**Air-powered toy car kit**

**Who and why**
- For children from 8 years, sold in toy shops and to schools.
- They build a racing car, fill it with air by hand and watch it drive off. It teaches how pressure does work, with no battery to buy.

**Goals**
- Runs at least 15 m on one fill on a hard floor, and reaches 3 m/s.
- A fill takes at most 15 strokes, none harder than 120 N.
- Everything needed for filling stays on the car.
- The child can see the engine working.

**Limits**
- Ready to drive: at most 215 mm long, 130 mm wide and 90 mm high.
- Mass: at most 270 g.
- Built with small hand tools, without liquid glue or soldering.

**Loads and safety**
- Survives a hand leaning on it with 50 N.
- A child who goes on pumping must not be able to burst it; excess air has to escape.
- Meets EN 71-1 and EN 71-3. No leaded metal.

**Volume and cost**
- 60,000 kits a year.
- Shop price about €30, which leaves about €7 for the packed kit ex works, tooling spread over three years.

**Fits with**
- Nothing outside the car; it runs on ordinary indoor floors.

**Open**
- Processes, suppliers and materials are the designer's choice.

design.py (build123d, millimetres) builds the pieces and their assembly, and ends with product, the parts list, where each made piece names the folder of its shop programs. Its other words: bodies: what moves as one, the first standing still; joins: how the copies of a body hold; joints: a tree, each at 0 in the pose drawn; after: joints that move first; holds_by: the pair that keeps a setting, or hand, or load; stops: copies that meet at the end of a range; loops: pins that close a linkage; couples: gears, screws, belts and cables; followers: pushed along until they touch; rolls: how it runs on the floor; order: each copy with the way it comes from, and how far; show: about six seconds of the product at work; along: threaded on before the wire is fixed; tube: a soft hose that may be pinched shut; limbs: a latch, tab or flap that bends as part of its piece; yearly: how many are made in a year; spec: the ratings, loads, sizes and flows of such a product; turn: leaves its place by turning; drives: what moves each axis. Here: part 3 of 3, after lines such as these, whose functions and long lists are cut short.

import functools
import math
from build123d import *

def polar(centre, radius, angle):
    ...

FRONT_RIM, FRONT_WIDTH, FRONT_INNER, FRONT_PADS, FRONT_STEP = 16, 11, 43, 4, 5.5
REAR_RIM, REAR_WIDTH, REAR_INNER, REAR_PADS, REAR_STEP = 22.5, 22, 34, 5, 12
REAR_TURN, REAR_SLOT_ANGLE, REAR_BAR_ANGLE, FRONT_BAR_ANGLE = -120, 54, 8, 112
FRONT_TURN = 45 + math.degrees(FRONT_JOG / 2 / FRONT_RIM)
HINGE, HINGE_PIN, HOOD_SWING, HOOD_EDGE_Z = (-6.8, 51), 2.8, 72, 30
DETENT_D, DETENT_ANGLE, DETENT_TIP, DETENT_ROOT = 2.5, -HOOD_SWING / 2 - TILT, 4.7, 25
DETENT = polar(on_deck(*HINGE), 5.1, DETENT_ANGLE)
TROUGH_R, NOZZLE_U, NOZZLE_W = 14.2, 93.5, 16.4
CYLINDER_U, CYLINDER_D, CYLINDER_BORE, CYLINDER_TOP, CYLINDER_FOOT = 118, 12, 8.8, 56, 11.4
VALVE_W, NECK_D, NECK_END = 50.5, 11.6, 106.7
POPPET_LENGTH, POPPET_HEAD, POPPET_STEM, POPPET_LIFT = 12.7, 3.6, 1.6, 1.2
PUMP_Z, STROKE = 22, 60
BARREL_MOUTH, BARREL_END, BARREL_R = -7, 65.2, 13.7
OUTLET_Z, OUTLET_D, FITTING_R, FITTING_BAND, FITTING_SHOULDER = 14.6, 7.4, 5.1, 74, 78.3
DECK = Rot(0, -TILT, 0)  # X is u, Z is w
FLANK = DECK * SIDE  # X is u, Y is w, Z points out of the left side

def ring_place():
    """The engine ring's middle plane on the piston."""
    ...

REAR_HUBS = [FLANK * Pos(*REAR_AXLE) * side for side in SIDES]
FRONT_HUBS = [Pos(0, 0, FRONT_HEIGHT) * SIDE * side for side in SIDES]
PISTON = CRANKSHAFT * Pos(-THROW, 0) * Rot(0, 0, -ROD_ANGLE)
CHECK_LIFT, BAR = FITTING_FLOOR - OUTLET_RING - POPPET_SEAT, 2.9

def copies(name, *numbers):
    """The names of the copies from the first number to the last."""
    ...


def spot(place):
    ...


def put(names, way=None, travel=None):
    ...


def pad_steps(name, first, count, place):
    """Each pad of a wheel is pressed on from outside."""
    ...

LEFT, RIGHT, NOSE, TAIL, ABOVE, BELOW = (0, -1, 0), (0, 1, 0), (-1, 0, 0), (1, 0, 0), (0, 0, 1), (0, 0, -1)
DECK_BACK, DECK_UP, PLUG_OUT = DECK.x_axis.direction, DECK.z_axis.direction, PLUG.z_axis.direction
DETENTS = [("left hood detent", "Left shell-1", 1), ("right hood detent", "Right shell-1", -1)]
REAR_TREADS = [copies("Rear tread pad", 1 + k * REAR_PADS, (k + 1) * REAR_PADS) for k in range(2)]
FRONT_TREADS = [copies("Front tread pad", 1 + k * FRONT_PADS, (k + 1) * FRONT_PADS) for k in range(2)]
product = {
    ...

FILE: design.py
    "limbs": [{"name": name, "of": shell, "box": [[*polar(DETENT, 2.2, angle), z] for angle, z in zip((225, 45), sorted((side * (DETENT_TIP - 1), side * DETENT_ROOT)))],
               "at": spot(FLANK * Pos(*DETENT, side * DETENT_ROOT)), "axis": list((FLANK * Rot(0, 0, DETENT_ANGLE - side * 90)).x_axis.direction), "range": [0, 2.7]}
              for name, shell, side in DETENTS],
    "followers": [
        {"joint": "inlet valve", "between": ["Valve poppet-1", "Engine piston-1"], "toward": -1},  # the tank's air shuts it, not a spring
        *({"joint": name, "between": [name, "Hood-1"], "toward": -1} for name, _, _ in DETENTS),
    ],
    "rolls": {"along": NOSE, "driven_by": "rear axle",
              "wheels": [["rear axle", *REAR_TREADS[0], *REAR_TREADS[1]], ["left front wheel", *FRONT_TREADS[0]], ["right front wheel", *FRONT_TREADS[1]]]},
    "order": [
        {"group": "plunger", "steps": [
            put("Pump rod-1"), put("Pump handle-1", ABOVE, 20), put("Tapping screw-1", BELOW, 15), put("Handle pad-1", NOSE, 10),
            put("Pump piston-1", TAIL, 14), put("Tapping screw-10", BELOW, 15), put("Pump ring-1", TAIL, 10)]},
        {"group": "check valve", "steps": [put("Valve fitting-1"), put("Valve poppet-2", NOSE, 15), put("Valve seat ring-2", NOSE, 15)]},
        {"group": "pump", "steps": [
            put("Pump barrel-1"), put("@check valve", TAIL, 14), put("@plunger", NOSE, 75), put("Rod guide-1", LEFT, 22), put("Rod guide-2", RIGHT, 22)]},
        {"group": "tank", "steps": [
            put("Tank bottom-1"), put(copies("Tank nut", 1, 12), -DECK_UP, 30), put("Air tube-1", -DECK_UP, 10), put("Tank gasket-1", DECK_UP, 5),
            put("Tank top-1", DECK_UP, 10), put(copies("Tank screw", 1, 12), DECK_UP, 30),
            put("Valve poppet-1", DECK_BACK, 15), put("Valve seat ring-1", DECK_BACK, 15)]},
        {"group": "piston", "steps": [put("Engine piston-1"), put("Engine ring-1", (PISTON * ring_place()).z_axis.direction, 10)]},
        {"group": "crank", "steps": [put("Crank web-1"), put("Crank rod-1", RIGHT, 10), put("@piston", LEFT, 12), put("Crank gear-1", LEFT, 10)]},
        {"group": "engine top", "steps": [
            put("Deck-1"), {**put("Engine cylinder-1", DECK_UP, 20), "turn": {"at": spot(DECK * Pos(CYLINDER_U, 0)), "axis": list(DECK_UP), "angle": -90}},
            put("Neck ring-1", -DECK_BACK, 6), put("@tank", -DECK_BACK, 15), put("Engine collar-1", DECK_UP, 16), put("@crank", -DECK_UP, 35),
            put("@pump", NOSE, 100)]},
        {"group": "axle", "steps": [put("Rear axle-1"), put("Axle gear-1", LEFT, 40)]},
        # The car is built in the right chassis, which has all the spigots and the crank's long bearing
        put("Right chassis-1"), put("Rear bumper-1", LEFT, 12), put("@engine top", LEFT, 60), put("@axle", LEFT, 75), put("Axle bush-2", RIGHT, 26),
        put("Left chassis-1", LEFT, 50), put(copies("Tapping screw", 2, 4), LEFT, 35), put("Axle bush-1", LEFT, 26),
        put("Deck rail-1", DECK_BACK, 100), put("Rear cowl-1", DECK_BACK, 50), put("Tail bush-1", PLUG_OUT, 10), put("Tail plug-1", PLUG_OUT, 10),
        put("Bumper pad-1", TAIL, 5),

        put("Left filler-1", LEFT, 12), put("Right filler-1", RIGHT, 12), put("Left shell-1", LEFT, 45), put("Hood-1", RIGHT, 80), put("Right shell-1", RIGHT, 45),
        put(copies("Tapping screw", 5, 6), LEFT, 50), put("Tapping screw-7", RIGHT, 12), put("Left fender-1", LEFT, 10), put("Right fender-1", RIGHT, 10),
        put("Tapping screw-8", LEFT, 22), put("Tapping screw-9", RIGHT, 22),
        *({"group": f"rear wheel {k + 1}", "steps": [put(f"Rear wheel-{k + 1}"),
            *pad_steps("Rear tread pad", 1 + k * REAR_PADS, REAR_PADS, REAR_HUBS[k] * Rot(0, 0, REAR_TURN))]} for k in range(2)),
        *({"group": f"front wheel {k + 1}", "steps": [put(f"Front wheel-{k + 1}"),
            *pad_steps("Front tread pad", 1 + k * FRONT_PADS, FRONT_PADS, FRONT_HUBS[k] * Rot(0, 0, FRONT_TURN))]} for k in range(2)),
        put("@rear wheel 1", LEFT, 26), put("@rear wheel 2", RIGHT, 26), put("@front wheel 1", LEFT, 20), put("@front wheel 2", RIGHT, 20),
        put("Wheel pin-1", LEFT, 25), put("Wheel pin-2", RIGHT, 25),
    ],
    "show": [
        {"move": {"hood": HOOD_SWING}, "seconds": 0.7},
        {"move": {"pump": STROKE}, "seconds": 0.6}, {"move": {"pump": 0, "check valve": 1}, "seconds": 0.5},
        {"move": {"pump": STROKE, "check valve": 0}, "seconds": 0.5}, {"move": {"pump": 0, "check valve": 1}, "seconds": 0.5},
        {"move": {"hood": 0, "check valve": 0}, "seconds": 0.7},
        {"move": {"crank": 1440}, "seconds": 3, "steady": True},
    ],
    "spec": {
        "size": [190, 113, 80],
        "grams": 215,
        "loads": [{"in": "Tank top-1", "bar": BAR}, {"in": "Tank bottom-1", "bar": BAR}, {"in": "Pump barrel-1", "bar": BAR},
                  {"in": "Engine cylinder-1", "bar": BAR}, {"joint": "pump", "newtons": 105}],
        "flows": [
            {"of": "air", "bar": BAR, "in": [BARREL_END - 3, 0, OUTLET_Z], "out": spot(DECK * Pos(NOZZLE_U, 0, 30)), "open": {"check valve": CHECK_LIFT},
             "shut": {"check valve": 0}, "bore": 1},
            {"of": "air", "bar": BAR, "in": spot(DECK * Pos(NOZZLE_U, 0, VALVE_W)), "out": spot(DECK * Pos(CYLINDER_U - 2, 0, CYLINDER_TOP - 3)),
             "open": {"inlet valve": POPPET_LIFT},
             "shut": {"inlet valve": 0}},
        ],
    },
}
